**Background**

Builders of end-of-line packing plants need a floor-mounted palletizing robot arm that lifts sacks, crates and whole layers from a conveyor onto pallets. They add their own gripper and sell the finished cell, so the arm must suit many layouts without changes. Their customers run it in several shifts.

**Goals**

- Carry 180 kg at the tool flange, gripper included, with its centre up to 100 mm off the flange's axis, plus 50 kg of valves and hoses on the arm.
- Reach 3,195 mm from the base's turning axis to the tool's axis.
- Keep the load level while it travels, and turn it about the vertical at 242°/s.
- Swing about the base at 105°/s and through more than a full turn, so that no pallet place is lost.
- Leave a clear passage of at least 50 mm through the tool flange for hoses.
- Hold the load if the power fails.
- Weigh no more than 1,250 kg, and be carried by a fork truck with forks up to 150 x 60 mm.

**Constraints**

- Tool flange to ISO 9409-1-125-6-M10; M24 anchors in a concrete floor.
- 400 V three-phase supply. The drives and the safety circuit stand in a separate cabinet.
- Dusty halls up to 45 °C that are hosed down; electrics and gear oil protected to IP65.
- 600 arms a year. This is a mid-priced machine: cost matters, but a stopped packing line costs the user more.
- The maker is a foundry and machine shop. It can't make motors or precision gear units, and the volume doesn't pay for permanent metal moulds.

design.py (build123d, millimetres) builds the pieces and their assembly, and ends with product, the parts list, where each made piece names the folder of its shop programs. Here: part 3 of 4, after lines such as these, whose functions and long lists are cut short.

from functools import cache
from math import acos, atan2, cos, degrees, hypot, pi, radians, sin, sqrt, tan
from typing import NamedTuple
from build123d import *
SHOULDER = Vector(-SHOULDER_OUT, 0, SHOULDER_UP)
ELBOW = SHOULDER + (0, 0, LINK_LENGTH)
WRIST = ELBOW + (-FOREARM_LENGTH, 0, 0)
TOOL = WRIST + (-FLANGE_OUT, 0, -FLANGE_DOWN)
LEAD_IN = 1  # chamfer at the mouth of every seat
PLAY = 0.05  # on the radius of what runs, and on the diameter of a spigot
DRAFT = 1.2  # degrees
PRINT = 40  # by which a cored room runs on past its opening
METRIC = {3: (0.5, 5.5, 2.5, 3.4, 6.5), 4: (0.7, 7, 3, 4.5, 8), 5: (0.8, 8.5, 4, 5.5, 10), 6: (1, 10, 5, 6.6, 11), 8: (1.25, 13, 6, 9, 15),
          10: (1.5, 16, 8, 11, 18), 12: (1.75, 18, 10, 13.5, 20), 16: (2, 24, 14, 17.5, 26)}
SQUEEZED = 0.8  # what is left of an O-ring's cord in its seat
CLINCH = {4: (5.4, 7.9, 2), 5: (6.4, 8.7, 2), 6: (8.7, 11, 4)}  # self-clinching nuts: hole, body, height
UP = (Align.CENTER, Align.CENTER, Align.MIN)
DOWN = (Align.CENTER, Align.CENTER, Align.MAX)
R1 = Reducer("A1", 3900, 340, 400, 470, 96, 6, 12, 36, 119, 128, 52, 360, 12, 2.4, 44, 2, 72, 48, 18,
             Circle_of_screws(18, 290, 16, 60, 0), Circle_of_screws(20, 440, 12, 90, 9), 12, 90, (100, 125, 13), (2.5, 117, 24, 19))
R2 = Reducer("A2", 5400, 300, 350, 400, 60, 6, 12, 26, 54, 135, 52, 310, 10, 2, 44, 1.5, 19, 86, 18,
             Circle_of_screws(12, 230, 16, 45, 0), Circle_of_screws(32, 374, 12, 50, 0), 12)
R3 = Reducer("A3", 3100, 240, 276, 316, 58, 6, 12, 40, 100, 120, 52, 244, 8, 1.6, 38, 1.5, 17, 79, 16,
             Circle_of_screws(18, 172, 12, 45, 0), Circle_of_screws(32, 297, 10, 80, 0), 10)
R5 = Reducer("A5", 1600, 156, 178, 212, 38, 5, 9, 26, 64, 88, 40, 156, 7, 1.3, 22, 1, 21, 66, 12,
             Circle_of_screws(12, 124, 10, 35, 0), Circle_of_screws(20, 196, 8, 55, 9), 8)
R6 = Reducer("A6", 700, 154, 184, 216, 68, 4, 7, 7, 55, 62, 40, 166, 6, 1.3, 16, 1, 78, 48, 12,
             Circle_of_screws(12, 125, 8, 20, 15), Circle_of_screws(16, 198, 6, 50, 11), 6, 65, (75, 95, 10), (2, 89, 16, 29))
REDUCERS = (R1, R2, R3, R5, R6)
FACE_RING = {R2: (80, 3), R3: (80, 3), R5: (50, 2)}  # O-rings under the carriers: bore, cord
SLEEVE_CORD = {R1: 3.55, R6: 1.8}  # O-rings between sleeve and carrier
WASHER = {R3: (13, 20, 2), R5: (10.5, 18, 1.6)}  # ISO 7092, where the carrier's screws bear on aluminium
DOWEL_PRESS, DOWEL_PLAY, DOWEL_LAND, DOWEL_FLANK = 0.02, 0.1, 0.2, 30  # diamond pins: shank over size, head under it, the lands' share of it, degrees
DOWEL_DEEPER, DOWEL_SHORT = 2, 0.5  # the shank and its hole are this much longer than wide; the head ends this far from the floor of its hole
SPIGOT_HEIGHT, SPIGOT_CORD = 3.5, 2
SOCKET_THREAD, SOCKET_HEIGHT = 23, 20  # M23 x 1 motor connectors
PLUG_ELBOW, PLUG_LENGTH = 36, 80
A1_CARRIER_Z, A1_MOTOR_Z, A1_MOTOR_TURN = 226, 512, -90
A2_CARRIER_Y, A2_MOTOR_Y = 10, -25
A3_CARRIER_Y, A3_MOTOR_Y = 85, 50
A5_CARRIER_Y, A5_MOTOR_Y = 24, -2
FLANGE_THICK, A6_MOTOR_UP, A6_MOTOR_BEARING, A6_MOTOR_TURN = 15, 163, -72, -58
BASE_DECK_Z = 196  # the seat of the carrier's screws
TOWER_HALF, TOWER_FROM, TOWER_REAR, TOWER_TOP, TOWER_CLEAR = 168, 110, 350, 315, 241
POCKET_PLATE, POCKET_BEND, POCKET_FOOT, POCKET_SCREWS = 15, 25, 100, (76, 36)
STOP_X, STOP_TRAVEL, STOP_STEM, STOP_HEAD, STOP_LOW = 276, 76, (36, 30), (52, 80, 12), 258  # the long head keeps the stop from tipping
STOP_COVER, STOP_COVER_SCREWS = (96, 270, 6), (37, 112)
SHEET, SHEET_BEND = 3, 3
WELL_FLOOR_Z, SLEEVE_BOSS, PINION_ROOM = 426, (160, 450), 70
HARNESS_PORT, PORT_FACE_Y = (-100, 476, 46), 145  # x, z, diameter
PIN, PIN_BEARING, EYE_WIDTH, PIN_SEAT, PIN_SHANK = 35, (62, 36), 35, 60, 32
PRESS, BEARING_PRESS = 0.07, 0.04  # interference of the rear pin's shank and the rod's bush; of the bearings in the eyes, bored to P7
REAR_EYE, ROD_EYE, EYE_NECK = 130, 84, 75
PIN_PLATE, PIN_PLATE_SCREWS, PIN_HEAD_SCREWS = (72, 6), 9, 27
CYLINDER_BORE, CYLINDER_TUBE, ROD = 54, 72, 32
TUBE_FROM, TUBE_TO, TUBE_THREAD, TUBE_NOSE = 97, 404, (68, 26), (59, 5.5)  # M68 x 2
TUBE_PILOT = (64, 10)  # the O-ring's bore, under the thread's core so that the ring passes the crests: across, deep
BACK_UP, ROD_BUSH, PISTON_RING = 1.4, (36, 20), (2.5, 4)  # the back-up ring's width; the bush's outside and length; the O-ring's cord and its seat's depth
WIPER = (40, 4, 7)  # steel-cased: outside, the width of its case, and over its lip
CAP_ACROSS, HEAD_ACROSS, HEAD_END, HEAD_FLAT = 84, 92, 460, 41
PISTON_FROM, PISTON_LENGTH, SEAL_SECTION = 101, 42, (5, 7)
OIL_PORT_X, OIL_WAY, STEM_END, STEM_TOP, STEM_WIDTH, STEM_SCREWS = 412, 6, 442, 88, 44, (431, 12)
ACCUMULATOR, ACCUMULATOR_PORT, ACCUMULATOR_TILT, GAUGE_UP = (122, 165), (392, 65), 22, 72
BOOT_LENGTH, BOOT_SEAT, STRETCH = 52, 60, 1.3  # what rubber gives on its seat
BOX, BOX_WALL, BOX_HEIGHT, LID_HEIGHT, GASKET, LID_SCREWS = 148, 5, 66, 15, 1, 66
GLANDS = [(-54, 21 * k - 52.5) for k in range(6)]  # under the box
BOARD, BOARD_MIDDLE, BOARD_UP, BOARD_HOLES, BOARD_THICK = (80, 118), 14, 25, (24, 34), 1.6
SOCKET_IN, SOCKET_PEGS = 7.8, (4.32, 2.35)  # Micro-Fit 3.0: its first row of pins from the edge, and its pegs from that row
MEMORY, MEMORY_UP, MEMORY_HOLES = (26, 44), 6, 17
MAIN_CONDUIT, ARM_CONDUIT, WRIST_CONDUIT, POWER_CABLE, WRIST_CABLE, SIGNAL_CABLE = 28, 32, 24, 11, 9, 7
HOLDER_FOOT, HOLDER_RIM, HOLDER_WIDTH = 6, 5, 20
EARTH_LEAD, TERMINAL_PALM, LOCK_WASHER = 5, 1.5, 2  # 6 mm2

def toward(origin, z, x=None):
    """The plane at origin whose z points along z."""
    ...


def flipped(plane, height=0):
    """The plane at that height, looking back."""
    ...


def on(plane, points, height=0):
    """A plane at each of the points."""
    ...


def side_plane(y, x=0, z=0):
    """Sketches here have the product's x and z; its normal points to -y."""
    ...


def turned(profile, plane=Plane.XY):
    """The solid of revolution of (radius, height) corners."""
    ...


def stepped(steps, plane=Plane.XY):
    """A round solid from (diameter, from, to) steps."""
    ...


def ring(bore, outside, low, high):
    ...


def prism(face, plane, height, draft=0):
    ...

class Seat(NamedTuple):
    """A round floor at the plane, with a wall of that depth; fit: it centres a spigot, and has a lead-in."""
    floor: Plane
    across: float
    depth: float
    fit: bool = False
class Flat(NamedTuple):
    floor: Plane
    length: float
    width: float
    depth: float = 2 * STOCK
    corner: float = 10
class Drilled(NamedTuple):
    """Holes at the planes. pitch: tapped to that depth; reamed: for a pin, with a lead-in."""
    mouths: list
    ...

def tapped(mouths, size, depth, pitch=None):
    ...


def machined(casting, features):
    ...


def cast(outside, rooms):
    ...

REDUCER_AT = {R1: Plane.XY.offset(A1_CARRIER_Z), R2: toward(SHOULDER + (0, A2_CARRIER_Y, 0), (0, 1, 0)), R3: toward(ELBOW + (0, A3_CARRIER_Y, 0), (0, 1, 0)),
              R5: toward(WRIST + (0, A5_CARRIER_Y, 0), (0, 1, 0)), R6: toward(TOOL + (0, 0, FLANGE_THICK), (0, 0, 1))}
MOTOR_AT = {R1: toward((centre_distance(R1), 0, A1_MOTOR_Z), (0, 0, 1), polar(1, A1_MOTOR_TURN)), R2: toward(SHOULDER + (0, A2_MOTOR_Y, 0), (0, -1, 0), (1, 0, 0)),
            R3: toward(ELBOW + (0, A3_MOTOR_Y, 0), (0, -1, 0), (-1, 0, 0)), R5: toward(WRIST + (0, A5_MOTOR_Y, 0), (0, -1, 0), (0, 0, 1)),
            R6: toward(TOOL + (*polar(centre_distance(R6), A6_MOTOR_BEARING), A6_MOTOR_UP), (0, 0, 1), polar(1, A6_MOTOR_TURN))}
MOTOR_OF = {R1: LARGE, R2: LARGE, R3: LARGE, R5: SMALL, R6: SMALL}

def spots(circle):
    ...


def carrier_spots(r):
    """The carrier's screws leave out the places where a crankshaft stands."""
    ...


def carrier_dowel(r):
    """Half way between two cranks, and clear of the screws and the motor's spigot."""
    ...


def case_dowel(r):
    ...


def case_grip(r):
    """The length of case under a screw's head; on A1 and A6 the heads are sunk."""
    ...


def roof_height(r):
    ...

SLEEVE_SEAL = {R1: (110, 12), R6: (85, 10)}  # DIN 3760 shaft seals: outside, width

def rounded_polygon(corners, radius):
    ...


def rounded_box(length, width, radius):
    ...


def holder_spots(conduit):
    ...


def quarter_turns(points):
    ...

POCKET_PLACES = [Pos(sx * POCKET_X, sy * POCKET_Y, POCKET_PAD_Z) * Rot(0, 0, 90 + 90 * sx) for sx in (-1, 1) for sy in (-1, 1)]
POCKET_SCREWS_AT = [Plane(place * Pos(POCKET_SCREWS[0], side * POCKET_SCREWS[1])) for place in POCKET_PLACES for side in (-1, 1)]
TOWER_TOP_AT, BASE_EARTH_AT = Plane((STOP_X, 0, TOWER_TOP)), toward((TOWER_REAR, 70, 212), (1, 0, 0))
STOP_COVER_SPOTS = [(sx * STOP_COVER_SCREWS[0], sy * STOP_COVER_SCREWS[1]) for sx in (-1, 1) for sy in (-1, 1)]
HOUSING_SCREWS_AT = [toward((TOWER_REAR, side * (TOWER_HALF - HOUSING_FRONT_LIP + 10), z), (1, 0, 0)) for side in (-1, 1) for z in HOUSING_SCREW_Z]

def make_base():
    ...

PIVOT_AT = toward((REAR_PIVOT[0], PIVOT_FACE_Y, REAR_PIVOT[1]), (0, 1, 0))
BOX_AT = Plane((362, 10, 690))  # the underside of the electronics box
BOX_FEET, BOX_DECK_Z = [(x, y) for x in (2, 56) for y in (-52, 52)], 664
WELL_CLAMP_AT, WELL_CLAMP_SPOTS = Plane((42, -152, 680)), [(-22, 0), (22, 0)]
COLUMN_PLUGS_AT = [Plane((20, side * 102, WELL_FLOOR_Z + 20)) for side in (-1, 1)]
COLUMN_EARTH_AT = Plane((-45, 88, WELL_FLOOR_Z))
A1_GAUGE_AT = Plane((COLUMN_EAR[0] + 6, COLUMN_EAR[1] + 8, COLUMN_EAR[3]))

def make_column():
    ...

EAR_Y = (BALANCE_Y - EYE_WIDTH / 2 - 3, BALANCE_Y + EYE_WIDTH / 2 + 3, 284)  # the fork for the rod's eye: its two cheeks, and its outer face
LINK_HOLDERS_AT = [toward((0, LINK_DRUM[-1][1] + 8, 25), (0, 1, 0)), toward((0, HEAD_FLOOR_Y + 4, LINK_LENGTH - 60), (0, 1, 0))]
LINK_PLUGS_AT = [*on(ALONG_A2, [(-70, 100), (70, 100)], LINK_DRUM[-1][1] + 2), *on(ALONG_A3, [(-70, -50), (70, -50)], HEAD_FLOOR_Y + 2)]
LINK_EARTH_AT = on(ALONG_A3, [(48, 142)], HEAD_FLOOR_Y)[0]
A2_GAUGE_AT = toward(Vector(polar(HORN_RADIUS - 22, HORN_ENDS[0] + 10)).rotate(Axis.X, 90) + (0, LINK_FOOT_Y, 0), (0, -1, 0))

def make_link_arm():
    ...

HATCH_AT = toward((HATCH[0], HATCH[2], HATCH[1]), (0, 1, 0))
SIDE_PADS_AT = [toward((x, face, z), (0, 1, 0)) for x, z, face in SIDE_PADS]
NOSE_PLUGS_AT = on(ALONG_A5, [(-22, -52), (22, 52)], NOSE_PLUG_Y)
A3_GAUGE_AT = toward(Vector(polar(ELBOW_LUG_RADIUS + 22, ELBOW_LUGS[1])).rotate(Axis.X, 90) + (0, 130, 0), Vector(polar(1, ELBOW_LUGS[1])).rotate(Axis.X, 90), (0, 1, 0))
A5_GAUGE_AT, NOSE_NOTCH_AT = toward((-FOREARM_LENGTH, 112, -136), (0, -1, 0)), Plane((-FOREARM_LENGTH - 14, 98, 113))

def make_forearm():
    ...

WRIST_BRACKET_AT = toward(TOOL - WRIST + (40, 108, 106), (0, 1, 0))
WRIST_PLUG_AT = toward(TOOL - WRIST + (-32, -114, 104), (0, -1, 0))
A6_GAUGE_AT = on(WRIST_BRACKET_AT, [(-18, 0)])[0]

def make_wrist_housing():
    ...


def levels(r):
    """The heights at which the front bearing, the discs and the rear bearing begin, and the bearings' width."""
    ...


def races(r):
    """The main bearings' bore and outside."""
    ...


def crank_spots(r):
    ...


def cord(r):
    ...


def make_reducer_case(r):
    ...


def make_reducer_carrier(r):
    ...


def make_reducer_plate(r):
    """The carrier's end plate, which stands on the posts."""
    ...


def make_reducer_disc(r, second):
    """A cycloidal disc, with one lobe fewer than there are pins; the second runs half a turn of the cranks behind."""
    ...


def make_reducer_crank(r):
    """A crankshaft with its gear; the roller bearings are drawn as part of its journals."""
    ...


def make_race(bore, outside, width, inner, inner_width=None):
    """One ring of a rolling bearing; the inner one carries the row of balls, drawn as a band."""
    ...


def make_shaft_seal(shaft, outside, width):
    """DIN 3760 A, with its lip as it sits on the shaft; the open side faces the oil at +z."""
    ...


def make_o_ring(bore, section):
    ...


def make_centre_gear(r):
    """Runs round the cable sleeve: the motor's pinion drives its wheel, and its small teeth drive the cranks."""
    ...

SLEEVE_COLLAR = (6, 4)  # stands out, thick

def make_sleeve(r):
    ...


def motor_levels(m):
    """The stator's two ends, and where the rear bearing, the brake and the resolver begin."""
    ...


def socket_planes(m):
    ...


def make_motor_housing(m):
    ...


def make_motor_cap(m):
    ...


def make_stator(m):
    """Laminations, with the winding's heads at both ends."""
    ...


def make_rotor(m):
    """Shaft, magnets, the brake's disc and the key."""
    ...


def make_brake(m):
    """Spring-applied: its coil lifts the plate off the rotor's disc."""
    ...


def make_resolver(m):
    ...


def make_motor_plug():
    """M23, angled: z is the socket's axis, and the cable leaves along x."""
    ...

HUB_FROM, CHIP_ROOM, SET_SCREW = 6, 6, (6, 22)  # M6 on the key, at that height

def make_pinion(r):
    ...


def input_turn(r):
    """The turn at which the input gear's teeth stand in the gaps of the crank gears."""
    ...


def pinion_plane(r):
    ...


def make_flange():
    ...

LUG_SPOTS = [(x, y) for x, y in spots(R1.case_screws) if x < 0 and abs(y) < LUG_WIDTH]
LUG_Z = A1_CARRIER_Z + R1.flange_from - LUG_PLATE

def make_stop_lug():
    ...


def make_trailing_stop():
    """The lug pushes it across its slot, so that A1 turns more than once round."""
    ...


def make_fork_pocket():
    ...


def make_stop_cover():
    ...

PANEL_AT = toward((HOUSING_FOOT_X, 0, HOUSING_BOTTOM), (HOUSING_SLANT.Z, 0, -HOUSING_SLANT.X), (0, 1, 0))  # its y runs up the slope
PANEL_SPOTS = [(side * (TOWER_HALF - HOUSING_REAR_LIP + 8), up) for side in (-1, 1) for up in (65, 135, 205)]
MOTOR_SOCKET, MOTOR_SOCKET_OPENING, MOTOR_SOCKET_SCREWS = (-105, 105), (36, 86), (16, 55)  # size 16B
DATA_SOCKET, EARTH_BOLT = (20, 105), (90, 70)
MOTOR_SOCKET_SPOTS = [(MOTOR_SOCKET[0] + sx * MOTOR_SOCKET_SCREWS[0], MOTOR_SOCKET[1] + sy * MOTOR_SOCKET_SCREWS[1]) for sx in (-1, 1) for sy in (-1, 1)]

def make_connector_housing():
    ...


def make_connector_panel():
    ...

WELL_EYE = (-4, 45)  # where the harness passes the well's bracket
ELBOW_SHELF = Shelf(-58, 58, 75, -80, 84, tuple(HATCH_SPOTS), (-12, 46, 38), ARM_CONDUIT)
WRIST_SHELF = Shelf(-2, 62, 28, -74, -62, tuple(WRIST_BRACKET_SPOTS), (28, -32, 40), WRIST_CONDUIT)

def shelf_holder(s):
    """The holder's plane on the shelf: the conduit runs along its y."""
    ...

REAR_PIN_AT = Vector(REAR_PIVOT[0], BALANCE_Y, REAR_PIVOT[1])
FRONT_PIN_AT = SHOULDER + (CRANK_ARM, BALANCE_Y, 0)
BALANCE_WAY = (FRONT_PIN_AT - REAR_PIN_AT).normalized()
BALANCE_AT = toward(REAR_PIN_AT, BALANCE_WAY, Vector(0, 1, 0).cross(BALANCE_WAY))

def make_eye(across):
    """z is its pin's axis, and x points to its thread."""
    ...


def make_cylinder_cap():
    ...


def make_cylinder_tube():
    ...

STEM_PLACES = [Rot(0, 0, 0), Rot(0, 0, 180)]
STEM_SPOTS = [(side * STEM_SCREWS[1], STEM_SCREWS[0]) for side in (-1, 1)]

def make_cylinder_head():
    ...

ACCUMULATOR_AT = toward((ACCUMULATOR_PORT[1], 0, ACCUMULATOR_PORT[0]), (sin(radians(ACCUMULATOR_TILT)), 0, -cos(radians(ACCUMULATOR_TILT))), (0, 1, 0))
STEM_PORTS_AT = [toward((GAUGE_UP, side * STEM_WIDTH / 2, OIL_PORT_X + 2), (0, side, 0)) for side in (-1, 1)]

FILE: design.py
def stem_outline():
    """As seen along y: (x, z)."""
    slope = lambda x: ACCUMULATOR_PORT[0] + (x - ACCUMULATOR_PORT[1]) * tan(radians(ACCUMULATOR_TILT))
    return [(HEAD_FLAT, slope(HEAD_FLAT)), (STEM_TOP, slope(STEM_TOP)), (STEM_TOP, STEM_END), (HEAD_FLAT, STEM_END)]


def stem_features():
    foot = toward((HEAD_FLAT, 0, OIL_PORT_X), (-1, 0, 0))
    return [Seat(foot.offset(-1.6), 13, 2), Drilled([foot], OIL_WAY, GAUGE_UP - HEAD_FLAT), Drilled([ACCUMULATOR_AT], OIL_WAY, 23), tapped([ACCUMULATOR_AT], 18, 12.5, 1.5),
            Drilled(STEM_PORTS_AT[:1], OIL_WAY, STEM_WIDTH), tapped(STEM_PORTS_AT, 12, 11.5, 1.5), Drilled(on(Plane.YZ.offset(STEM_TOP), STEM_SPOTS), METRIC[8][3], STEM_TOP - HEAD_FLAT + 1)]


def make_accumulator_stem():
    with BuildPart() as block:
        with BuildSketch(side_plane(STEM_WIDTH / 2)):
            Polygon(*stem_outline(), align=None)
        extrude(amount=STEM_WIDTH, dir=(0, -1, 0))
    return machined(block.part, stem_features())


def make_accumulator():
    """Diaphragm accumulator, 1 l: oil at its neck, nitrogen behind the valve."""
    across, length = ACCUMULATOR
    with BuildPart() as part:
        with BuildSketch(Plane.XZ):
            with BuildLine():
                shell = Spline((17, 16), (0.36 * across, 16 + 0.14 * length), (across / 2, 16 + length / 2), (0.36 * across, 16 + 0.86 * length), (15, 16 + length))
                Polyline(shell @ 1, (15, length + 36), (0, length + 36), (0, length + 10))
                inside = Spline((0, length + 10), (0.32 * across, 16 + 0.83 * length), (across / 2 - 6, 16 + length / 2), (0.32 * across, 16 + 0.17 * length), (3, 22))
                Polyline(inside @ 1, (3, -10), (9, -10), (9, 0), (17, 0), shell @ 0)
            make_face()
        revolve(axis=Axis.Z)
    return part.part


def make_fitting(thread, length, across_flats, height, body=()):
    """A screwed fitting: its thread below z = 0, a hexagon."""
    with BuildPart() as part:
        Cylinder(thread / 2, length, align=DOWN)
        with BuildSketch():
            RegularPolygon(across_flats / 2, 6, major_radius=False)
        extrude(amount=height)
        if body:
            add(stepped(body))
    return part.part


def make_gauge():
    with BuildPart() as part:
        add(make_fitting(12, 9, 14, 14, [(12, 14, 28), (50, 28, 50), (54, 50, 56)]))
        add(stepped([(46, 54, 56)]), mode=Mode.SUBTRACT)
    return part.part


def make_boot():
    collar = (BOOT_SEAT - STRETCH) / 2
    folds = [(radius, 4 + 4 * k) for k, radius in enumerate([40, 30] * (BOOT_LENGTH // 8))]
    return turned([(collar, -10), (BOOT_SEAT / 2 + 3, -10), (BOOT_SEAT / 2 + 3, 0), *folds, (ROD / 2 + 0.3, BOOT_LENGTH), (ROD / 2 + 0.3, BOOT_LENGTH - 2), *((radius - 3, z) for radius, z in folds[-2::-1]), (collar, 0)])


def make_boot_clamp():
    with BuildPart() as part:
        add(ring(BOOT_SEAT + 6, BOOT_SEAT + 7.6, -8.5, -1.5))
        with Locations((0, BOOT_SEAT / 2 + 3.3, -5)):
            Box(9, 4, 7, align=(Align.CENTER, Align.MIN, Align.CENTER))  # the ear that is pinched shut
    return part.part


def make_cup_seal(bore, stretch=0):
    a, b, width = (bore - stretch) / 2, bore / 2 + SEAL_SECTION[0], SEAL_SECTION[1]
    return turned([(a, 0), (b, 0), (b, width), (b - 1.2, width), ((a + b) / 2, width / 2), (a + 1.2, width), (a, width)])


def make_wiper():
    """Its lip faces outward, and strips the rod before that runs into the bush."""
    rod, (across, case, height) = ROD / 2, WIPER
    outside = (across + PRESS) / 2
    return turned([(rod + 1, 0), (outside, 0), (outside, case), (rod + 2.5, case), (rod + 1, height), (rod, height), (rod + 1, case)])


def rear_pin_profile():
    r, shank, shoulder, end = (PIN - 0.02) / 2, (PIN_SHANK + PRESS) / 2, -PIN_BEARING[1], -PIN_SEAT - PIN_BEARING[1]
    return [(0, end), (shank - LEAD_IN, end), (shank, end + LEAD_IN), (shank, shoulder), (r, shoulder), (r, -LEAD_IN), (r - LEAD_IN, 0), (0, 0)]


PIN_PLATE_SPOTS = [(0, side * PIN_PLATE_SCREWS) for side in (-1, 1)]
PIN_HEAD_SPOTS = [(0, side * PIN_HEAD_SCREWS) for side in (-1, 1)]


def rear_pin_features():
    return [tapped(on(Plane.XY, PIN_PLATE_SPOTS), 8, 16)]


def make_rear_pin():
    return machined(turned(rear_pin_profile()), rear_pin_features())


def make_pin_plate():
    with BuildPart() as part:
        with BuildSketch():
            Circle(PIN_PLATE[0] / 2)
            with Locations(*PIN_PLATE_SPOTS):
                Circle(METRIC[8][3] / 2, mode=Mode.SUBTRACT)
        extrude(amount=PIN_PLATE[1])
    return part.part


def front_pin_profile():
    r, end, head = (PIN - PLAY) / 2, EAR_Y[0] - 30 - EAR_Y[2], PIN_PLATE[0] / 2
    return [(0, end), (r - LEAD_IN, end), (r, end + LEAD_IN), (r, 0), (head, 0), (head, PIN_PLATE[1] - LEAD_IN), (head - LEAD_IN, PIN_PLATE[1]), (0, PIN_PLATE[1])]


def front_pin_features():
    return [Drilled(on(Plane.XY, PIN_HEAD_SPOTS, PIN_PLATE[1]), METRIC[8][3], PIN_PLATE[1] + 1)]


def make_front_pin():
    return machined(turned(front_pin_profile()), front_pin_features())


# ================================================================ electronics box
LID_SPOTS = [(sx * LID_SCREWS, sy * LID_SCREWS) for sx in (-1, 1) for sy in (-1, 1)]
BOX_FLOOR, BOX_SEAT, SEAL_WASHER = 11, 9, (6.7, 11, 1)  # no standoff's thread goes through the floor, and its screws stand on bonded seals
BOARD_SPOTS = [(sx * BOARD_HOLES[0], sy * BOARD_HOLES[1]) for sx in (-1, 1) for sy in (-1, 1)]
MEMORY_SPOTS = [(0, side * MEMORY_HOLES) for side in (-1, 1)]
BOARD_AT, MEMORY_AT = Plane((BOARD_MIDDLE, 0, BOX_FLOOR + BOARD_UP)), Plane((BOARD_MIDDLE, 0, BOX_FLOOR + MEMORY_UP))
VENT_AT = side_plane(-BOX / 2 + 2.2, 44, 40)


def box_opening(inset=0):
    """Inside the wall, with a post in each corner for the lid's screws."""
    half, post = BOX / 2 - BOX_WALL - inset, LID_SCREWS - 6 - inset
    return rounded_polygon(quarter_turns([(half, post), (post, post), (post, half)]), 4)


def box_outside():
    return prism(rounded_box(BOX, BOX, 6), flipped(Plane.XY, BOX_HEIGHT + 2), BOX_HEIGHT + 4, DRAFT)


def hollow(rim, depth):
    """The room under a rim, with its draft and a bevel at its floor."""
    slope = tan(radians(DRAFT))
    with BuildPart() as part:
        loft([rim.offset(z) * box_opening(inset) for z, inset in ((-PRINT / 2, slope * PRINT / 2), (0, 0), (depth - 2, slope * depth), (depth, slope * depth + 1.5))], ruled=True)
    return part.part


def box_rooms():
    vent_rib = prism(rounded_box(24, 18, 4), Plane((VENT_AT.origin.X, -70, 0)), VENT_AT.origin.Z + 14, DRAFT)
    return [hollow(flipped(Plane.XY, BOX_HEIGHT + 2), BOX_HEIGHT + 2 - BOX_FLOOR) - vent_rib]


def box_features():
    floor, feet = Plane.XY.offset(BOX_FLOOR), on(Plane.XY, BOX_FEET, BOX_SEAT)
    return [Flat(flipped(Plane.XY), BOX + 10, BOX + 10), Flat(Plane.XY.offset(BOX_HEIGHT), BOX + 10, BOX + 10), Seat(VENT_AT, 22, 3), tapped(on(Plane.XY, LID_SPOTS, BOX_HEIGHT), 4, 12),
            *(Seat(foot, 14, BOX_FLOOR - BOX_SEAT + 1) for foot in feet), Drilled(feet, METRIC[6][3], BOX_SEAT + 1), tapped(on(floor, GLANDS), 16, BOX_FLOOR + 1, 1.5), tapped([VENT_AT], 12, 11, 1.5),
            tapped([*on(BOARD_AT, BOARD_SPOTS, -BOARD_UP), *on(MEMORY_AT, MEMORY_SPOTS, -MEMORY_UP)], 3, 7)]


def make_electronics_box():
    return machined(cast(box_outside(), box_rooms()), box_features())


def lid_outside():
    with BuildPart() as part:
        add(prism(rounded_box(BOX, BOX, 6), Plane.XY.offset(-2), LID_HEIGHT + 2, DRAFT))
        fillet(part.edges().group_by(Axis.Z)[-1], 2)
    return part.part


def lid_rooms():
    return [hollow(Plane.XY.offset(-2), LID_HEIGHT + 2 - BOX_WALL)]


def lid_features():
    heads = on(Plane.XY, LID_SPOTS, LID_HEIGHT - 5)
    return [Flat(flipped(Plane.XY), BOX + 10, BOX + 10), *(Seat(p, METRIC[4][4], 6) for p in heads), Drilled(heads, METRIC[4][3], LID_HEIGHT)]


def make_box_lid():
    return machined(cast(lid_outside(), lid_rooms()), lid_features())


def make_box_gasket():
    with BuildPart() as part:
        with BuildSketch():
            RectangleRounded(BOX, BOX, 6)
            add(box_opening(), mode=Mode.SUBTRACT)
            with Locations(*LID_SPOTS):
                Circle(METRIC[4][3] / 2, mode=Mode.SUBTRACT)
        extrude(amount=GASKET)
    return part.part


SOCKET_PEG_SPOTS = [(SOCKET_IN - BOARD[0] / 2 - SOCKET_PEGS[0], y + side * SOCKET_PEGS[1]) for _, y in GLANDS for side in (-1, 1)]


def make_board(size, holes, pegs=()):
    with BuildPart() as part:
        with BuildSketch():
            Rectangle(*size)
            with Locations(*holes):
                Circle(1.6, mode=Mode.SUBTRACT)
            for peg in pegs:
                with Locations(peg):
                    Circle(1.5, mode=Mode.SUBTRACT)
        extrude(amount=BOARD_THICK)
    return part.part


# ================================================================ standard parts
@cache
def make_screw(size, length):
    _, head, key, *_ = METRIC[size]
    tip, edge = min(0.6, 0.12 * size), size / 10
    with BuildPart() as part:
        add(turned([(0, -length), (size / 2 - tip, -length), (size / 2, tip - length), (size / 2, 0), (head / 2, 0), (head / 2, size - edge), (head / 2 - edge, size), (0, size)]))
        with BuildSketch(Plane.XY.offset(size)):
            RegularPolygon(key / 2, 6, major_radius=False)
        extrude(amount=-0.55 * size, mode=Mode.SUBTRACT)
    return part.part


def make_set_screw():
    with BuildPart() as part:
        add(turned([(0, -6), (2, -6), (3, -5), (3, 0), (0, 0)]))
        with BuildSketch():
            RegularPolygon(1.5, 6, major_radius=False)
        extrude(amount=-3, mode=Mode.SUBTRACT)
    return part.part


def make_dowel(size):
    """A diamond pin: the round shank lies under z = 0, and the head bears on two lands, at +y and -y."""
    edge, shank, head = size / 10, (size + DOWEL_PRESS) / 2, (size - DOWEL_PLAY) / 2
    foot, top, slope = -size - DOWEL_DEEPER, size - DOWEL_SHORT, tan(radians(DOWEL_FLANK))
    waist = DOWEL_LAND * size / 2 + head * slope
    with BuildPart() as part:
        add(turned([(0, foot), (shank - edge, foot), (shank, foot + edge), (shank, 0), (head, 0), (head, top - edge), (head - edge, top), (0, top)]))
        with BuildSketch():
            Circle(size)
            Polygon((waist, 0), (0, waist / slope), (-waist, 0), (0, -waist / slope), align=None, mode=Mode.SUBTRACT)
        extrude(amount=top, mode=Mode.SUBTRACT)
    return part.part


def make_nut(size, across_flats, height):
    with BuildPart() as part:
        with BuildSketch():
            RegularPolygon(across_flats / 2, 6, major_radius=False)
            Circle(size / 2, mode=Mode.SUBTRACT)
        extrude(amount=height)
    return part.part


def make_lock_washer():
    """DIN 127 B for M8, pressed flat."""
    with BuildPart() as part:
        add(ring(8.8, 14.8, 0, LOCK_WASHER))
        with Locations(Location((7.4, 0, LOCK_WASHER / 2), (30, 0, 0))):
            Box(7.4, 0.5, 4 * LOCK_WASHER, mode=Mode.SUBTRACT)
    return part.part


def make_clinch_nut(size):
    hole, body, height = CLINCH[size]
    return turned([(size / 2, -0.9), (hole / 2, -0.9), (hole / 2, 0), (body / 2, 0), (body / 2, height), (size / 2, height)])


TERMINAL_MOUTH = (22, 0, 2.75)

def make_ring_terminal():
    """6 mm2, for M8; the lead leaves along x."""
    end, _, middle = TERMINAL_MOUTH
    with BuildPart() as part:
        with BuildSketch():
            Circle(7)
            Rectangle(end - 8, 2 * middle - 1, align=(Align.MIN, Align.CENTER))
            Circle(4.2, mode=Mode.SUBTRACT)
        extrude(amount=TERMINAL_PALM)
        add(turned([(0, -10), (middle - 0.1, -10), (middle - 0.1, 0), (1.9, 0), (1.9, -7), (0, -7)], toward(TERMINAL_MOUTH, (1, 0, 0))))
    return part.part


def make_standoff(length):
    with BuildPart() as part:
        add(make_fitting(3, 6, 5.5, length))
        add(stepped([(3, length - 5, length)]), mode=Mode.SUBTRACT)
    return part.part


def make_gland():
    with BuildPart() as part:
        add(make_fitting(16, 12, 18, 5, [(16, 5, 9), (18, 9, 19), (13, 19, 22)]))
        Hole(SIGNAL_CABLE / 2 + 0.1)
    return part.part


def make_oil_plug():
    with BuildPart() as part:
        add(stepped([(18, -11, 0), (23, 0, 5)]))
        with BuildSketch(Plane.XY.offset(5)):
            RegularPolygon(4, 6, major_radius=False)
        extrude(amount=-7.5, mode=Mode.SUBTRACT)
    return part.part


def make_buffer():
    return turned([(0, -16), (5, -16), (5, 0), (18, 0), (18, 12), (15, 18), (0, 18)])


def holder_height(conduit):
    return HOLDER_FOOT + conduit / 2 + 2


def make_holder(conduit):
    with BuildPart() as part:
        with BuildSketch():
            SlotCenterToCenter(2 * holder_spots(conduit)[1][0], HOLDER_WIDTH)
            with Locations(*holder_spots(conduit)):
                Circle(METRIC[6][3] / 2, mode=Mode.SUBTRACT)
        extrude(amount=HOLDER_FOOT)
        with BuildSketch(side_plane(HOLDER_WIDTH / 2 - 1)):
            with Locations((0, holder_height(conduit))):
                Circle(conduit / 2 + HOLDER_RIM)
                Rectangle(conduit + 4, holder_height(conduit) - 1, align=(Align.CENTER, Align.MAX))
                Circle(conduit / 2 + 0.3, mode=Mode.SUBTRACT)
        extrude(amount=HOLDER_WIDTH - 2)
    return part.part


CLIP_EYE = (0, -22, WRIST_CONDUIT / 2 + 3)  # from its screw; the conduit runs along x


def make_p_clip():
    with BuildPart() as part:
        with Locations((0, -7, 0)):
            Box(15, 30, 2, align=UP)
        add(stepped([(WRIST_CONDUIT + 5.6, -7.5, 7.5)], toward(CLIP_EYE, (1, 0, 0))))
        add(stepped([(WRIST_CONDUIT + 0.6, -8, 8)], toward(CLIP_EYE, (1, 0, 0))), mode=Mode.SUBTRACT)
        Hole(3.2)
    return part.part


def make_grommet():
    a, b = MAIN_CONDUIT / 2 + 0.3, MAIN_CONDUIT / 2 + 3
    return turned([(a, -2), (b + 1, -2), (b + 1, 0), (b, 0), (b, SHEET), (b + 4, SHEET), (b + 4, SHEET + 3), (a, SHEET + 3)])


def make_port_bush():
    """Grips the conduit where it leaves the column."""
    bore, outside = ARM_CONDUIT / 2 + 0.3, (HARNESS_PORT[2] + STRETCH) / 2
    return turned([(bore, -26), (outside - 2, -26), (outside, -23), (outside, 0), (outside + 5, 0), (outside + 5, 4), (bore, 4)])


def make_motor_socket():
    """Heavy-duty connector with the motor cable's hood on it."""
    (width, length), (sx, sy) = MOTOR_SOCKET_OPENING, MOTOR_SOCKET_SCREWS
    with BuildPart() as part:
        with BuildSketch():
            RectangleRounded(2 * sx + 12, 2 * sy + 12, 5)
            with GridLocations(2 * sx, 2 * sy, 2, 2):
                Circle(METRIC[4][3] / 2, mode=Mode.SUBTRACT)
        extrude(amount=4)
        add(prism(rounded_box(width + 7, length + 8, 6), Plane.XY, 72))
        fillet(part.edges().group_by(Axis.Z)[-1], 5)
        add(prism(rounded_box(width - 2, length - 4, 3), Plane.XY.offset(-14), 14))
        add(stepped([(38, 72, 84), (44, 84, 100)]))
        add([prism(rounded_box(width + 15, 12, 3), Plane((0, side * 26, 20)), 30) for side in (-1, 1)])
    return part.part


# ================================================================ where the copies stand
def at(plane, *shift):
    return plane.location * Pos(*shift) if shift else plane.location


def all_at(planes, origin=Vector(), lift=0):
    return [Pos(origin) * at(plane, 0, 0, lift) for plane in planes]


CARRIER_BODY = {R1: "base", R2: "column", R3: "forearm", R5: "wrist", R6: "flange"}
CASE_BODY = {R1: "column", R2: "link arm", R3: "link arm", R5: "forearm", R6: "wrist"}
MOTOR_BODY = {R1: "column", R2: "column", R3: "forearm", R5: "wrist", R6: "wrist"}
PLUG_TURNS = {R1: (40, 40), R2: (180, 180), R3: (-88, -40), R5: (-125, -150), R6: (180, 180)}  # about the sockets: power, resolver
BODIES, COPIES, SHAPES = {"base": []}, {}, {}


def fit(body, name, shape, places):
    """Copies of a piece at these places, entered under their body (one for all, or one each)."""
    places = places if isinstance(places, list) else [places]
    SHAPES.setdefault(name, shape)
    for k, _ in enumerate(places):
        COPIES.setdefault(name, []).append(f"{name}-{len(COPIES.get(name, [])) + 1}")
        BODIES.setdefault(body if isinstance(body, str) else body[k], []).append(COPIES[name][-1])
    return [place * shape for place in places]


def reducer_part(r, part):
    """The copies of one part of a reducer."""
    front, discs, rear, width = levels(r)
    here, case, carrier, name = REDUCER_AT[r], CASE_BODY[r], CARRIER_BODY[r], f"{r.name} {part}"
    mains, middle = [at(here, 0, 0, z) for z in (front, rear)], (discs + rear) / 2
    centres = [at(here, 0, 0, z) for z in (r.length - r.centre_bearing[2], roof_height(r))] if r.sleeve else []
    return {"reducer case": lambda: fit(case, name, make_reducer_case(r), at(here)),
            "reducer carrier": lambda: fit(carrier, name, make_reducer_carrier(r), at(here)),
            "reducer end plate": lambda: fit(carrier, name, make_reducer_plate(r), at(here)),
            "first disc": lambda: fit(name, name, make_reducer_disc(r, False), at(here, r.eccentric, 0, discs + 0.1)),
            "second disc": lambda: fit(name, name, make_reducer_disc(r, True), at(here, -r.eccentric, 0, middle + 0.1)),
            "crankshaft": lambda: fit([f"{r.name} crank {k}" for k in (1, 2, 3)], name, make_reducer_crank(r), [at(here, *spot) for spot in crank_spots(r)]),
            "main bearing inner ring": lambda: fit(carrier, name, make_race(*races(r), width, True), mains),
            "main bearing outer ring": lambda: fit(case, name, make_race(*races(r), width, False), mains),
            "reducer seal": lambda: fit(case, name, make_shaft_seal(r.carrier, races(r)[1], front - r.case_from - 2), at(here, 0, 0, r.case_from + 1)),
            "reducer O-ring": lambda: fit(case, name, make_o_ring(r.body - 1.6 * cord(r), cord(r)), at(here, 0, 0, r.flange_to + LEAD_IN + 1 + 0.65 * cord(r))),
            "centre gear": lambda: fit(name, name, make_centre_gear(r), at(here) * Rot(0, 0, input_turn(r))),
            "centre bearing inner ring": lambda: fit(f"{r.name} centre gear", name, make_race(*r.centre_bearing, True), centres),
            "centre bearing outer ring": lambda: fit([carrier, case], name, make_race(*r.centre_bearing, False), centres)}[part]()


@cache
def motor_shape(m, part):
    return {"motor housing": make_motor_housing, "motor cap": make_motor_cap, "stator": make_stator, "rotor": make_rotor, "brake": make_brake, "resolver": make_resolver,
            "motor bearing inner ring": lambda m: make_race(*m.bearing, True), "motor bearing outer ring": lambda m: make_race(*m.bearing, False),
            "motor seal": lambda m: make_shaft_seal(m.bearing[0], m.bearing[0] + 15, 7)}[part](m)


def motor_part(r, part):
    """The copies of one part of a motor."""
    m, here = MOTOR_OF[r], MOTOR_AT[r]
    bearings = [at(here, 0, 0, z) for z in (6, motor_levels(m)[2])]
    places = {"motor cap": at(here, 0, 0, m.rear_length), "rotor": at(flipped(pinion_plane(r))), "motor bearing inner ring": bearings, "motor bearing outer ring": bearings,
              "motor seal": at(flipped(here, 4))}.get(part, at(here))
    return fit(f"{r.name} rotor" if part in ("rotor", "motor bearing inner ring") else MOTOR_BODY[r], f"{r.name} {part}", motor_shape(m, part), places)


def plug_place(r, which):
    return at(MOTOR_AT[r]) * at(socket_planes(MOTOR_OF[r])[which]) * Rot(0, 0, PLUG_TURNS[r][which])


def carrier_heads(r):
    wall = {R1: A1_CARRIER_Z - BASE_DECK_Z, R2: A2_CARRIER_Y - A2_MOTOR_Y, R3: A3_CARRIER_Y - A3_MOTOR_Y, R5: A5_CARRIER_Y - A5_MOTOR_Y, R6: FLANGE_THICK}[r]
    grip = wall - (r.carrier_screws.size + 1) * (r is not R1)
    return [at(flipped(p)) for p in on(REDUCER_AT[r], carrier_spots(r), -grip)]


def carrier_screws(r):
    return fit(CARRIER_BODY[r], f"{r.name} carrier screw", make_screw(*r.carrier_screws[2:4]), carrier_heads(r))


def carrier_washers(r):
    bore, outside, thick = WASHER[r]
    return fit(CARRIER_BODY[r], f"{r.name} carrier washer", ring(bore, outside, -thick, 0), carrier_heads(r))


def carrier_ring(r):
    """Keeps the oil in at the carrier: round the sleeve of a hollow reducer, or else on the carrier's face."""
    bore, cord = carrier_ring_size(r)
    return fit(CARRIER_BODY[r], f"{r.name} carrier O-ring", make_o_ring(bore, cord), at(REDUCER_AT[r], 0, 0, SLEEVE_COLLAR[1] + cord / 2 if r.sleeve else -SQUEEZED * cord / 2))


def carrier_ring_size(r):
    return (r.sleeve, SLEEVE_CORD[r]) if r.sleeve else FACE_RING[r]


def motor_ring(r):
    shape = make_o_ring(MOTOR_OF[r].spigot - 2 * SPIGOT_CORD, SPIGOT_CORD)
    return fit(MOTOR_BODY[r], f"{r.name} spigot O-ring", shape, at(MOTOR_AT[r], 0, 0, -SPIGOT_HEIGHT - SQUEEZED * SPIGOT_CORD / 2))


def case_screws(r):
    points = [spot for spot in spots(r.case_screws) if r is not R1 or spot not in LUG_SPOTS]
    return fit(CASE_BODY[r], f"{r.name} case screw", make_screw(*r.case_screws[2:4]), [at(flipped(p)) for p in on(REDUCER_AT[r], points, r.flange_to - case_grip(r))])


def motor_screws(r):
    m = MOTOR_OF[r]
    return fit(MOTOR_BODY[r], f"{r.name} motor screw", make_screw(*m.screws[2:4]), all_at(on(MOTOR_AT[r], spots(m.screws), m.flange_thick)))


def dowels(r):
    """The spigots centre the reducer, and the pins only clock it: their lands bear along the bolt circle, and leave them free toward the axis."""
    faces = ((carrier_dowel(r), 0, 1), (case_dowel(r), r.flange_to, -1))
    return fit([CARRIER_BODY[r], CASE_BODY[r]], f"{r.name} dowel", make_dowel(r.dowel), [at(REDUCER_AT[r], x, y, z) * at(toward((0, 0, 0), (0, 0, way), (x, y, 0))) for (x, y), z, way in faces])


HOLDERS = [Pos(SHOULDER) * at(plane) for plane in LINK_HOLDERS_AT] + [Pos(ELBOW) * at(HATCH_AT) * at(shelf_holder(ELBOW_SHELF))]
WRIST_HOLDER = Pos(WRIST) * at(WRIST_BRACKET_AT) * at(shelf_holder(WRIST_SHELF))
CLIPS = all_at(SIDE_PADS_AT[2::3], ELBOW)
STEMS = [at(BALANCE_AT) * place for place in STEM_PLACES]
PINS = [at(toward(REAR_PIN_AT, (0, 1, 0), BALANCE_WAY)), at(toward(FRONT_PIN_AT, (0, 1, 0), -BALANCE_WAY))]
PIN_END = at(PIVOT_AT, 0, 0, PIN_BEARING[1])
OIL_PLUGS = all_at(COLUMN_PLUGS_AT) + all_at(LINK_PLUGS_AT, SHOULDER) + all_at(NOSE_PLUGS_AT, ELBOW) + all_at([WRIST_PLUG_AT], WRIST)
GAUGES = all_at([A1_GAUGE_AT]) + all_at([A2_GAUGE_AT], SHOULDER) + all_at([A3_GAUGE_AT, A5_GAUGE_AT], ELBOW) + all_at([A6_GAUGE_AT], WRIST)
PANEL, BOX_PLACE = at(PANEL_AT), at(BOX_AT)
SHELF_SPOTS = [holder * Pos(*spot) for holder, conduit in ((HOLDERS[2], ARM_CONDUIT), (WRIST_HOLDER, WRIST_CONDUIT)) for spot in holder_spots(conduit)]
# The earth points, each with its body and the turns of its ring terminals from the casting up
EARTHS = [("base", PANEL * Pos(*EARTH_BOLT) * Rot(180, 0, 0), (-90,)), ("base", at(BASE_EARTH_AT), (-70, 200)), ("column", at(COLUMN_EARTH_AT), (10, 190)),
          ("link arm", Pos(SHOULDER) * at(LINK_EARTH_AT), (100,))]
TERMINALS = [(body, place * Pos(0, 0, k * TERMINAL_PALM) * Rot(0, 0, turn)) for body, place, turns in EARTHS for k, turn in enumerate(turns)]
EARTH_TOPS = [place * Pos(0, 0, len(turns) * TERMINAL_PALM) for _, place, turns in EARTHS]
EARTH_BODIES = [body for body, *_ in EARTHS]


# ================================================================ harness: a station is a body, a point, and the way the cable runs there if that is fixed
def station(body, place, point, way):
    here = (place * Pos(*point)).position
    return body, here, (place * Pos(Vector(point) + way)).position - here


def free(body, *points):
    return [(body, Vector(point), None) for point in points]


def back(stations):
    return [(body, point, way and -way) for body, point, way in stations[::-1]]


def shifted(stations, shift):
    return [(body, point + shift, way) for body, point, way in stations]


def cable(across, finish, stations):
    through = []
    for k, (body, point, way) in enumerate(stations):
        before, after = point - stations[max(k - 1, 0)][1], stations[min(k + 1, len(stations) - 1)][1] - point
        way = way or (before * after.length ** 2 + after * before.length ** 2 if before.length and after.length else before + after)
        through.append([body, listed(point), listed(way.normalized())])
    return {"d": across, "finish": finish, "through": through}


def listed(vector):
    return [round(v, 3) for v in vector]


def into_plug(r, which):
    return [station(MOTOR_BODY[r], plug_place(r, which), (PLUG_LENGTH, 0, PLUG_ELBOW / 2 + 2), (-1, 0, 0))]


def in_holder(body, place, conduit, runs=(-12, 12)):
    return [station(body, place, (0, -run, holder_height(conduit)), (0, -1, 0)) for run in runs]


def into_box(k):
    """Up through a gland, and over into its socket on the resolver board."""
    x, y = GLANDS[k]
    return [*(station("column", BOX_PLACE, (x, y, z), (0, 0, 1)) for z in (-26, BOX_FLOOR + 4)),
            station("column", BOX_PLACE, (BOARD_MIDDLE - BOARD[0] / 2, y, BOX_FLOOR + BOARD_UP + BOARD_THICK + 4.5), (1, 0, 0))]


def up_the_sleeve(x, y):
    return [("base", Vector(x + 105, y, 95), Vector(-1, 0, 0)), ("base", Vector(x, y, 200), Vector(0, 0, 1)), ("column", Vector(x, y, SLEEVE_BOSS[1] + 10), Vector(0, 0, 1))]


MAIN_WAY = [station("base", PANEL, (*MOTOR_SOCKET, SHEET - 14), (0, 0, -1)), *free("base", (300, -52, 108)), *up_the_sleeve(0, 0), ("column", Vector(-64, 40, 680), Vector(0, 0, 1)),
            *free("column", (-13, -33, 776)), *(station("column", at(WELL_CLAMP_AT), (*WELL_EYE, z), (0, 0, -1)) for z in (8, -55))]
PORT_WAY = [("column", Vector(HARNESS_PORT[0], y, HARNESS_PORT[1]), Vector(0, 1, 0)) for y in (55, 205)]
ARM_WAY = [*PORT_WAY, *free("column", (-200, 339, 454), (-339, 303, 512)), *in_holder("link arm", HOLDERS[0], ARM_CONDUIT), *free("link arm", (-350, 262, 1100), (-350, 262, 1700)),
           *in_holder("link arm", HOLDERS[1], ARM_CONDUIT), *free("forearm", (-386, 342, 2094), (-472, 372, 2114), (-570, 324, 2132)), *in_holder("forearm", HOLDERS[2], ARM_CONDUIT)]
IN_CLIPS = [[station("forearm", clip, Vector(CLIP_EYE) + (run, 0, 0), (-1, 0, 0)) for run in (9, -9)] for clip in CLIPS]
WRIST_WAY = [*free("forearm", (-745, 166, 2080)), *IN_CLIPS[0], *free("forearm", (-1100, 217, 2053)), *IN_CLIPS[1], *free("forearm", (-1540, 224, 2044)),
             *free("wrist", (-1706, 186, 1994)), *in_holder("wrist", WRIST_HOLDER, WRIST_CONDUIT)]
NEAR_WAY, FAR_WAY = free("column", (40, -122, 548), (210, -120, 556)), free("column", (60, 112, 552), (210, 112, 560))
TO_ARM = [*MAIN_WAY, *free("column", (6, -92, 548), (-80, -30, 488)), *ARM_WAY]
FROM_BOX = {r: [*back(into_box(k)), *back(shifted(FAR_WAY, (0, 0, 36 - 9 * k))), *free("column", (-20, 84, 556), (-82, 24, 510)), *ARM_WAY] for k, r in ((2, R3), (3, R5), (4, R6))}
UNDER_FOREARM = free("forearm", (-708, 150, 2108), (-746, 148, 2020), (-730, 128, 1900), (-620, 80, 1858), (-500, 30, 1844))
OVER_NECK = [*WRIST_WAY, *free("wrist", (-1786, 18, 1972), (-1735, -22, 1982))]
POWER_WAYS = {R1: [*MAIN_WAY, *free("column", (-6, -98, 578), (-48, -90, 630), (-46, -90, 755), (10, -104, 812), (90, -120, 786))],
              R2: [*MAIN_WAY, *free("column", (-10, -96, 578), (-105, -66, 640), (-185, -64, 696))],
              R3: [*TO_ARM, *UNDER_FOREARM, *free("forearm", (-470, -66, 1856))],
              R5: [*TO_ARM, *OVER_NECK, *free("wrist", (-1712, -50, 2040), (-1704, -84, 2100))],
              R6: [*TO_ARM, *OVER_NECK, *free("wrist", (-1712, -80, 1982), (-1724, -150, 1984))]}
RESOLVER_WAYS = {R1: [*back(into_box(0)), *back(NEAR_WAY), *free("column", (-40, -92, 570), (-62, -78, 640), (-58, -80, 745), (-12, -100, 796), (50, -118, 776))],
                 R2: [*back(into_box(1)), *back(shifted(NEAR_WAY, (0, 0, 10))), *free("column", (-100, -72, 604), (-195, -70, 648))],
                 R3: [*FROM_BOX[R3], *shifted(UNDER_FOREARM, (8, 0, -8)), *free("forearm", (-455, -100, 1842), (-462, -200, 1890), (-472, -212, 1952))],
                 R5: [*FROM_BOX[R5], *OVER_NECK, *free("wrist", (-1700, -44, 2050), (-1672, -66, 2114), (-1622, -82, 2124))],
                 R6: [*FROM_BOX[R6], *OVER_NECK, *free("wrist", (-1718, -90, 1972), (-1730, -170, 1968), (-1768, -200, 1990))]}
DATA_WAY = [station("base", PANEL, (*DATA_SOCKET, SHEET - 10), (0, 0, -1)), *up_the_sleeve(8, 25), *free("column", (22, 70, 530)), *shifted(FAR_WAY[1:], (-70, 0, -12)), *into_box(5)]
EARTH_ENDS = [[station(body, place, TERMINAL_MOUTH, (1, 0, 0))] for body, place in TERMINALS]
EARTH_WAYS = [[*EARTH_ENDS[0], *free("base", (420, 95, 165)), *back(EARTH_ENDS[1])],
              [*EARTH_ENDS[2], *free("base", (372, 20, 170), (350, -30, 122)), *MAIN_WAY[1:], *free("column", (10, -70, 560), (14, 40, 530)),
               ("column", Vector(-5, 94, 450), Vector(0, 0, -1)), *back(EARTH_ENDS[3])],
              [*EARTH_ENDS[4], ("column", Vector(-104, 55, 433), Vector(0, -1, 0)), ("column", Vector(-102, 33, 454), Vector(0, 0, 1)),
               *ARM_WAY[:ARM_WAY.index(*free("link arm", (-350, 262, 1700))) + 1], *back(EARTH_ENDS[5])]]
MEMORY_WAY = [station("column", BOX_PLACE * at(BOARD_AT), (BOARD[0] / 2, 0, BOARD_THICK + 2), (1, 0, 0)), station("column", BOX_PLACE * at(BOARD_AT), (BOARD[0] / 2 + 10, 0, -6), (0, 0, -1)),
              *(station("column", BOX_PLACE * at(MEMORY_AT), (x, 0, BOARD_THICK + 2), (-1, 0, 0)) for x in (BOARD[0] / 2, MEMORY[0] / 2))]

if __name__ == "__main__":
    assembly = Compound(children=[
        *fit("base", "Base", make_base(), Pos()),  # Base
        *fit("column", "Column", make_column(), Pos()),  # Column
        *fit("link arm", "Link arm", make_link_arm(), Pos(SHOULDER)),  # Link arm
        *fit("forearm", "Forearm", make_forearm(), Pos(ELBOW)),  # Forearm
        *fit("wrist", "Wrist housing", make_wrist_housing(), Pos(WRIST)),  # Wrist housing
        *fit("flange", "Flange", make_flange(), Pos(TOOL)),  # Flange

        *reducer_part(R1, "reducer case"),  # A1 reducer case
        *reducer_part(R1, "reducer carrier"),  # A1 reducer carrier
        *reducer_part(R1, "reducer end plate"),  # A1 reducer end plate
        *reducer_part(R1, "first disc"),  # A1 first disc
        *reducer_part(R1, "second disc"),  # A1 second disc
        *reducer_part(R1, "crankshaft"),  # A1 crankshaft
        *reducer_part(R1, "main bearing inner ring"),  # A1 main bearing inner ring
        *reducer_part(R1, "main bearing outer ring"),  # A1 main bearing outer ring
        *reducer_part(R1, "reducer seal"),  # A1 reducer seal
        *reducer_part(R1, "reducer O-ring"),  # A1 reducer O-ring
        *reducer_part(R1, "centre gear"),  # A1 centre gear
        *reducer_part(R1, "centre bearing inner ring"),  # A1 centre bearing inner ring
        *reducer_part(R1, "centre bearing outer ring"),  # A1 centre bearing outer ring
        *motor_part(R1, "motor housing"),  # A1 motor housing
        *motor_part(R1, "motor cap"),  # A1 motor cap
        *motor_part(R1, "stator"),  # A1 stator
        *motor_part(R1, "rotor"),  # A1 rotor
        *motor_part(R1, "brake"),  # A1 brake
        *motor_part(R1, "resolver"),  # A1 resolver
        *motor_part(R1, "motor bearing inner ring"),  # A1 motor bearing inner ring
        *motor_part(R1, "motor bearing outer ring"),  # A1 motor bearing outer ring
        *motor_part(R1, "motor seal"),  # A1 motor seal
        *fit("A1 rotor", "A1 pinion", make_pinion(R1), at(pinion_plane(R1))),  # A1 pinion
        *fit(CARRIER_BODY[R1], "A1 sleeve", make_sleeve(R1), at(REDUCER_AT[R1])),  # A1 sleeve
        *fit(CASE_BODY[R1], "A1 sleeve seal", make_shaft_seal(R1.sleeve, *SLEEVE_SEAL[R1]), at(flipped(REDUCER_AT[R1], roof_height(R1) + R1.centre_bearing[2] + SLEEVE_SEAL[R1][1] + 1))),  # A1 sleeve seal
        *carrier_ring(R1),  # A1 carrier O-ring
        *motor_ring(R1),  # A1 spigot O-ring
        *carrier_screws(R1),  # A1 carrier screw
        *case_screws(R1),  # A1 case screw
        *motor_screws(R1),  # A1 motor screw
        *dowels(R1),  # A1 dowel

        *reducer_part(R2, "reducer case"),  # A2 reducer case
        *reducer_part(R2, "reducer carrier"),  # A2 reducer carrier
        *reducer_part(R2, "reducer end plate"),  # A2 reducer end plate
        *reducer_part(R2, "first disc"),  # A2 first disc
        *reducer_part(R2, "second disc"),  # A2 second disc
        *reducer_part(R2, "crankshaft"),  # A2 crankshaft
        *reducer_part(R2, "main bearing inner ring"),  # A2 main bearing inner ring
        *reducer_part(R2, "main bearing outer ring"),  # A2 main bearing outer ring
        *reducer_part(R2, "reducer seal"),  # A2 reducer seal
        *reducer_part(R2, "reducer O-ring"),  # A2 reducer O-ring
        *motor_part(R2, "motor housing"),  # A2 motor housing
        *motor_part(R2, "motor cap"),  # A2 motor cap
        *motor_part(R2, "stator"),  # A2 stator
        *motor_part(R2, "rotor"),  # A2 rotor
        *motor_part(R2, "brake"),  # A2 brake
        *motor_part(R2, "resolver"),  # A2 resolver
        *motor_part(R2, "motor bearing inner ring"),  # A2 motor bearing inner ring
        *motor_part(R2, "motor bearing outer ring"),  # A2 motor bearing outer ring
        *motor_part(R2, "motor seal"),  # A2 motor seal
        *fit("A2 rotor", "A2 pinion", make_pinion(R2), at(pinion_plane(R2))),  # A2 pinion
        *carrier_ring(R2),  # A2 carrier O-ring
        *motor_ring(R2),  # A2 spigot O-ring
        *carrier_screws(R2),  # A2 carrier screw
        *case_screws(R2),  # A2 case screw
        *motor_screws(R2),  # A2 motor screw
        *dowels(R2),  # A2 dowel

        *reducer_part(R3, "reducer case"),  # A3 reducer case
        *reducer_part(R3, "reducer carrier"),  # A3 reducer carrier
        *reducer_part(R3, "reducer end plate"),  # A3 reducer end plate
        *reducer_part(R3, "first disc"),  # A3 first disc
        *reducer_part(R3, "second disc"),  # A3 second disc
        *reducer_part(R3, "crankshaft"),  # A3 crankshaft
        *reducer_part(R3, "main bearing inner ring"),  # A3 main bearing inner ring
        *reducer_part(R3, "main bearing outer ring"),  # A3 main bearing outer ring
        *reducer_part(R3, "reducer seal"),  # A3 reducer seal
        *reducer_part(R3, "reducer O-ring"),  # A3 reducer O-ring
        *motor_part(R3, "motor housing"),  # A3 motor housing
        *motor_part(R3, "motor cap"),  # A3 motor cap
        *motor_part(R3, "stator"),  # A3 stator
        *motor_part(R3, "rotor"),  # A3 rotor
        *motor_part(R3, "brake"),  # A3 brake
        *motor_part(R3, "resolver"),  # A3 resolver
        *motor_part(R3, "motor bearing inner ring"),  # A3 motor bearing inner ring
        *motor_part(R3, "motor bearing outer ring"),  # A3 motor bearing outer ring
        *motor_part(R3, "motor seal"),  # A3 motor seal
        *fit("A3 rotor", "A3 pinion", make_pinion(R3), at(pinion_plane(R3))),  # A3 pinion
        *carrier_ring(R3),  # A3 carrier O-ring
        *motor_ring(R3),  # A3 spigot O-ring
        *carrier_washers(R3),  # A3 carrier washer
        *carrier_screws(R3),  # A3 carrier screw
        *case_screws(R3),  # A3 case screw
        *motor_screws(R3),  # A3 motor screw
        *dowels(R3),  # A3 dowel

        *reducer_part(R5, "reducer case"),  # A5 reducer case
        *reducer_part(R5, "reducer carrier"),  # A5 reducer carrier
        *reducer_part(R5, "reducer end plate"),  # A5 reducer end plate
        *reducer_part(R5, "first disc"),  # A5 first disc
        *reducer_part(R5, "second disc"),  # A5 second disc
        *reducer_part(R5, "crankshaft"),  # A5 crankshaft
        *reducer_part(R5, "main bearing inner ring"),  # A5 main bearing inner ring
        *reducer_part(R5, "main bearing outer ring"),  # A5 main bearing outer ring
        *reducer_part(R5, "reducer seal"),  # A5 reducer seal
        *reducer_part(R5, "reducer O-ring"),  # A5 reducer O-ring
        *motor_part(R5, "motor housing"),  # A5 motor housing
        *motor_part(R5, "motor cap"),  # A5 motor cap
        *motor_part(R5, "stator"),  # A5 stator
        *motor_part(R5, "rotor"),  # A5 rotor
        *motor_part(R5, "brake"),  # A5 brake
        *motor_part(R5, "resolver"),  # A5 resolver
        *motor_part(R5, "motor bearing inner ring"),  # A5 motor bearing inner ring
        *motor_part(R5, "motor bearing outer ring"),  # A5 motor bearing outer ring
        *motor_part(R5, "motor seal"),  # A5 motor seal
        *fit("A5 rotor", "A5 pinion", make_pinion(R5), at(pinion_plane(R5))),  # A5 pinion
        *carrier_ring(R5),  # A5 carrier O-ring
        *motor_ring(R5),  # A5 spigot O-ring
        *carrier_washers(R5),  # A5 carrier washer
        *carrier_screws(R5),  # A5 carrier screw
        *case_screws(R5),  # A5 case screw
        *motor_screws(R5),  # A5 motor screw
        *dowels(R5),  # A5 dowel

        *reducer_part(R6, "reducer case"),  # A6 reducer case
        *reducer_part(R6, "reducer carrier"),  # A6 reducer carrier
        *reducer_part(R6, "reducer end plate"),  # A6 reducer end plate
        *reducer_part(R6, "first disc"),  # A6 first disc
        *reducer_part(R6, "second disc"),  # A6 second disc
        *reducer_part(R6, "crankshaft"),  # A6 crankshaft
        *reducer_part(R6, "main bearing inner ring"),  # A6 main bearing inner ring
        *reducer_part(R6, "main bearing outer ring"),  # A6 main bearing outer ring
        *reducer_part(R6, "reducer seal"),  # A6 reducer seal
        *reducer_part(R6, "reducer O-ring"),  # A6 reducer O-ring
        *reducer_part(R6, "centre gear"),  # A6 centre gear
        *reducer_part(R6, "centre bearing inner ring"),  # A6 centre bearing inner ring
        *reducer_part(R6, "centre bearing outer ring"),  # A6 centre bearing outer ring
        *motor_part(R6, "motor housing"),  # A6 motor housing
        *motor_part(R6, "motor cap"),  # A6 motor cap
        *motor_part(R6, "stator"),  # A6 stator
        *motor_part(R6, "rotor"),  # A6 rotor
        *motor_part(R6, "brake"),  # A6 brake
        *motor_part(R6, "resolver"),  # A6 resolver
        *motor_part(R6, "motor bearing inner ring"),  # A6 motor bearing inner ring
        *motor_part(R6, "motor bearing outer ring"),  # A6 motor bearing outer ring
        *motor_part(R6, "motor seal"),  # A6 motor seal
        *fit("A6 rotor", "A6 pinion", make_pinion(R6), at(pinion_plane(R6))),  # A6 pinion
        *fit(CARRIER_BODY[R6], "A6 sleeve", make_sleeve(R6), at(REDUCER_AT[R6])),  # A6 sleeve
        *fit(CASE_BODY[R6], "A6 sleeve seal", make_shaft_seal(R6.sleeve, *SLEEVE_SEAL[R6]), at(flipped(REDUCER_AT[R6], roof_height(R6) + R6.centre_bearing[2] + SLEEVE_SEAL[R6][1] + 1))),  # A6 sleeve seal
        *carrier_ring(R6),  # A6 carrier O-ring
        *motor_ring(R6),  # A6 spigot O-ring
        *carrier_screws(R6),  # A6 carrier screw
        *case_screws(R6),  # A6 case screw
        *motor_screws(R6),  # A6 motor screw
        *dowels(R6),  # A6 dowel

        *fit([MOTOR_BODY[r] for r in REDUCERS], "Power plug", make_motor_plug(), [plug_place(r, 0) for r in REDUCERS]),  # Power plug
        *fit([MOTOR_BODY[r] for r in REDUCERS], "Resolver plug", make_motor_plug(), [plug_place(r, 1) for r in REDUCERS]),  # Resolver plug
        *fit([f"{r.name} rotor" for r in REDUCERS], "Set screw", make_set_screw(), [at(pinion_plane(r)) * at(toward((MOTOR_OF[r].key[1] + 6, 0, SET_SCREW[1]), (1, 0, 0))) for r in REDUCERS]),  # Set screw

        *fit("base", "Fork pocket", make_fork_pocket(), POCKET_PLACES),  # Fork pocket
        *fit("base", "Pocket screw", make_screw(12, 35), all_at(POCKET_SCREWS_AT, lift=POCKET_PLATE)),  # Pocket screw
        *fit("column", "Stop lug", make_stop_lug(), Pos(0, 0, LUG_Z)),  # Stop lug
        *fit("column", "Lug screw", make_screw(12, 120), [at(flipped(p)) for p in on(Plane.XY, LUG_SPOTS, LUG_Z)]),  # Lug screw
        *fit("trailing stop", "Trailing stop", make_trailing_stop(), Pos(STOP_X, 0, TOWER_TOP - STOP_HEAD[2] - 0.5)),  # Trailing stop
        *fit("base", "Stop cover", make_stop_cover(), at(TOWER_TOP_AT)),  # Stop cover
        *fit("base", "Stop cover screw", make_screw(8, 16), all_at(on(TOWER_TOP_AT, STOP_COVER_SPOTS, STOP_COVER[2]))),  # Stop cover screw
        *fit("base", "Connector housing", make_connector_housing(), Pos()),  # Connector housing
        *fit("base", "Housing screw", make_screw(8, 16), all_at(HOUSING_SCREWS_AT, lift=SHEET)),  # Housing screw
        *fit("base", "Housing nut", make_clinch_nut(5), [at(flipped(p)) for p in on(PANEL_AT, PANEL_SPOTS, -SHEET)]),  # Housing nut
        *fit("base", "Connector panel", make_connector_panel(), PANEL),  # Connector panel
        *fit("base", "Panel screw", make_screw(5, 10), all_at(on(PANEL_AT, PANEL_SPOTS, SHEET))),  # Panel screw
        *fit("base", "Panel nut", make_clinch_nut(4), [at(flipped(p)) for p in on(PANEL_AT, MOTOR_SOCKET_SPOTS)]),  # Panel nut
        *fit("base", "Motor connector", make_motor_socket(), PANEL * Pos(*MOTOR_SOCKET, SHEET)),  # Motor connector
        *fit("base", "Connector screw", make_screw(4, 10), all_at(on(PANEL_AT, MOTOR_SOCKET_SPOTS, SHEET + 4))),  # Connector screw
        *fit("base", "Data connector", make_fitting(SOCKET_THREAD, 10, 27, 5, [(SOCKET_THREAD, 5, 18), (27, 18, 34)]), PANEL * Pos(*DATA_SOCKET, SHEET)),  # Data connector
        *fit("base", "Data connector nut", make_nut(SOCKET_THREAD, 27, 4), PANEL * Pos(*DATA_SOCKET, -4)),  # Data connector nut
        *fit([body for body, _ in TERMINALS], "Ring terminal", make_ring_terminal(), [place for _, place in TERMINALS]),  # Ring terminal
        *fit("base", "Earth bolt", make_screw(8, 25), EARTH_TOPS[0]),  # Earth bolt
        *fit(EARTH_BODIES, "Earth washer", make_lock_washer(), [PANEL * Pos(*EARTH_BOLT, SHEET), *EARTH_TOPS[1:]]),  # Earth washer
        *fit(EARTH_BODIES[1:], "Earth screw", make_screw(8, 14), [top * Pos(0, 0, LOCK_WASHER) for top in EARTH_TOPS[1:]]),  # Earth screw

        *fit("base", "Earth nut", make_nut(8, 13, 6.8), PANEL * Pos(*EARTH_BOLT, SHEET + LOCK_WASHER)),  # Earth nut

        *fit("cylinder", "Cylinder eye", make_eye(REAR_EYE), PINS[0]),  # Cylinder eye
        *fit("cylinder", "Cylinder cap", make_cylinder_cap(), at(BALANCE_AT)),  # Cylinder cap
        *fit("cylinder", "Cylinder tube", make_cylinder_tube(), at(BALANCE_AT)),  # Cylinder tube
        *fit("cylinder", "Cylinder head", make_cylinder_head(), at(BALANCE_AT)),  # Cylinder head
        *fit("cylinder", "Tube O-ring", make_o_ring(TUBE_NOSE[0], 3), at(BALANCE_AT, 0, 0, TUBE_TO - TUBE_NOSE[1] + BACK_UP + 1.5)),  # Tube O-ring
        *fit("cylinder", "Back-up ring", ring(TUBE_NOSE[0], TUBE_PILOT[0] - PLAY, 0, BACK_UP), at(BALANCE_AT, 0, 0, TUBE_TO - TUBE_NOSE[1])),  # Back-up ring
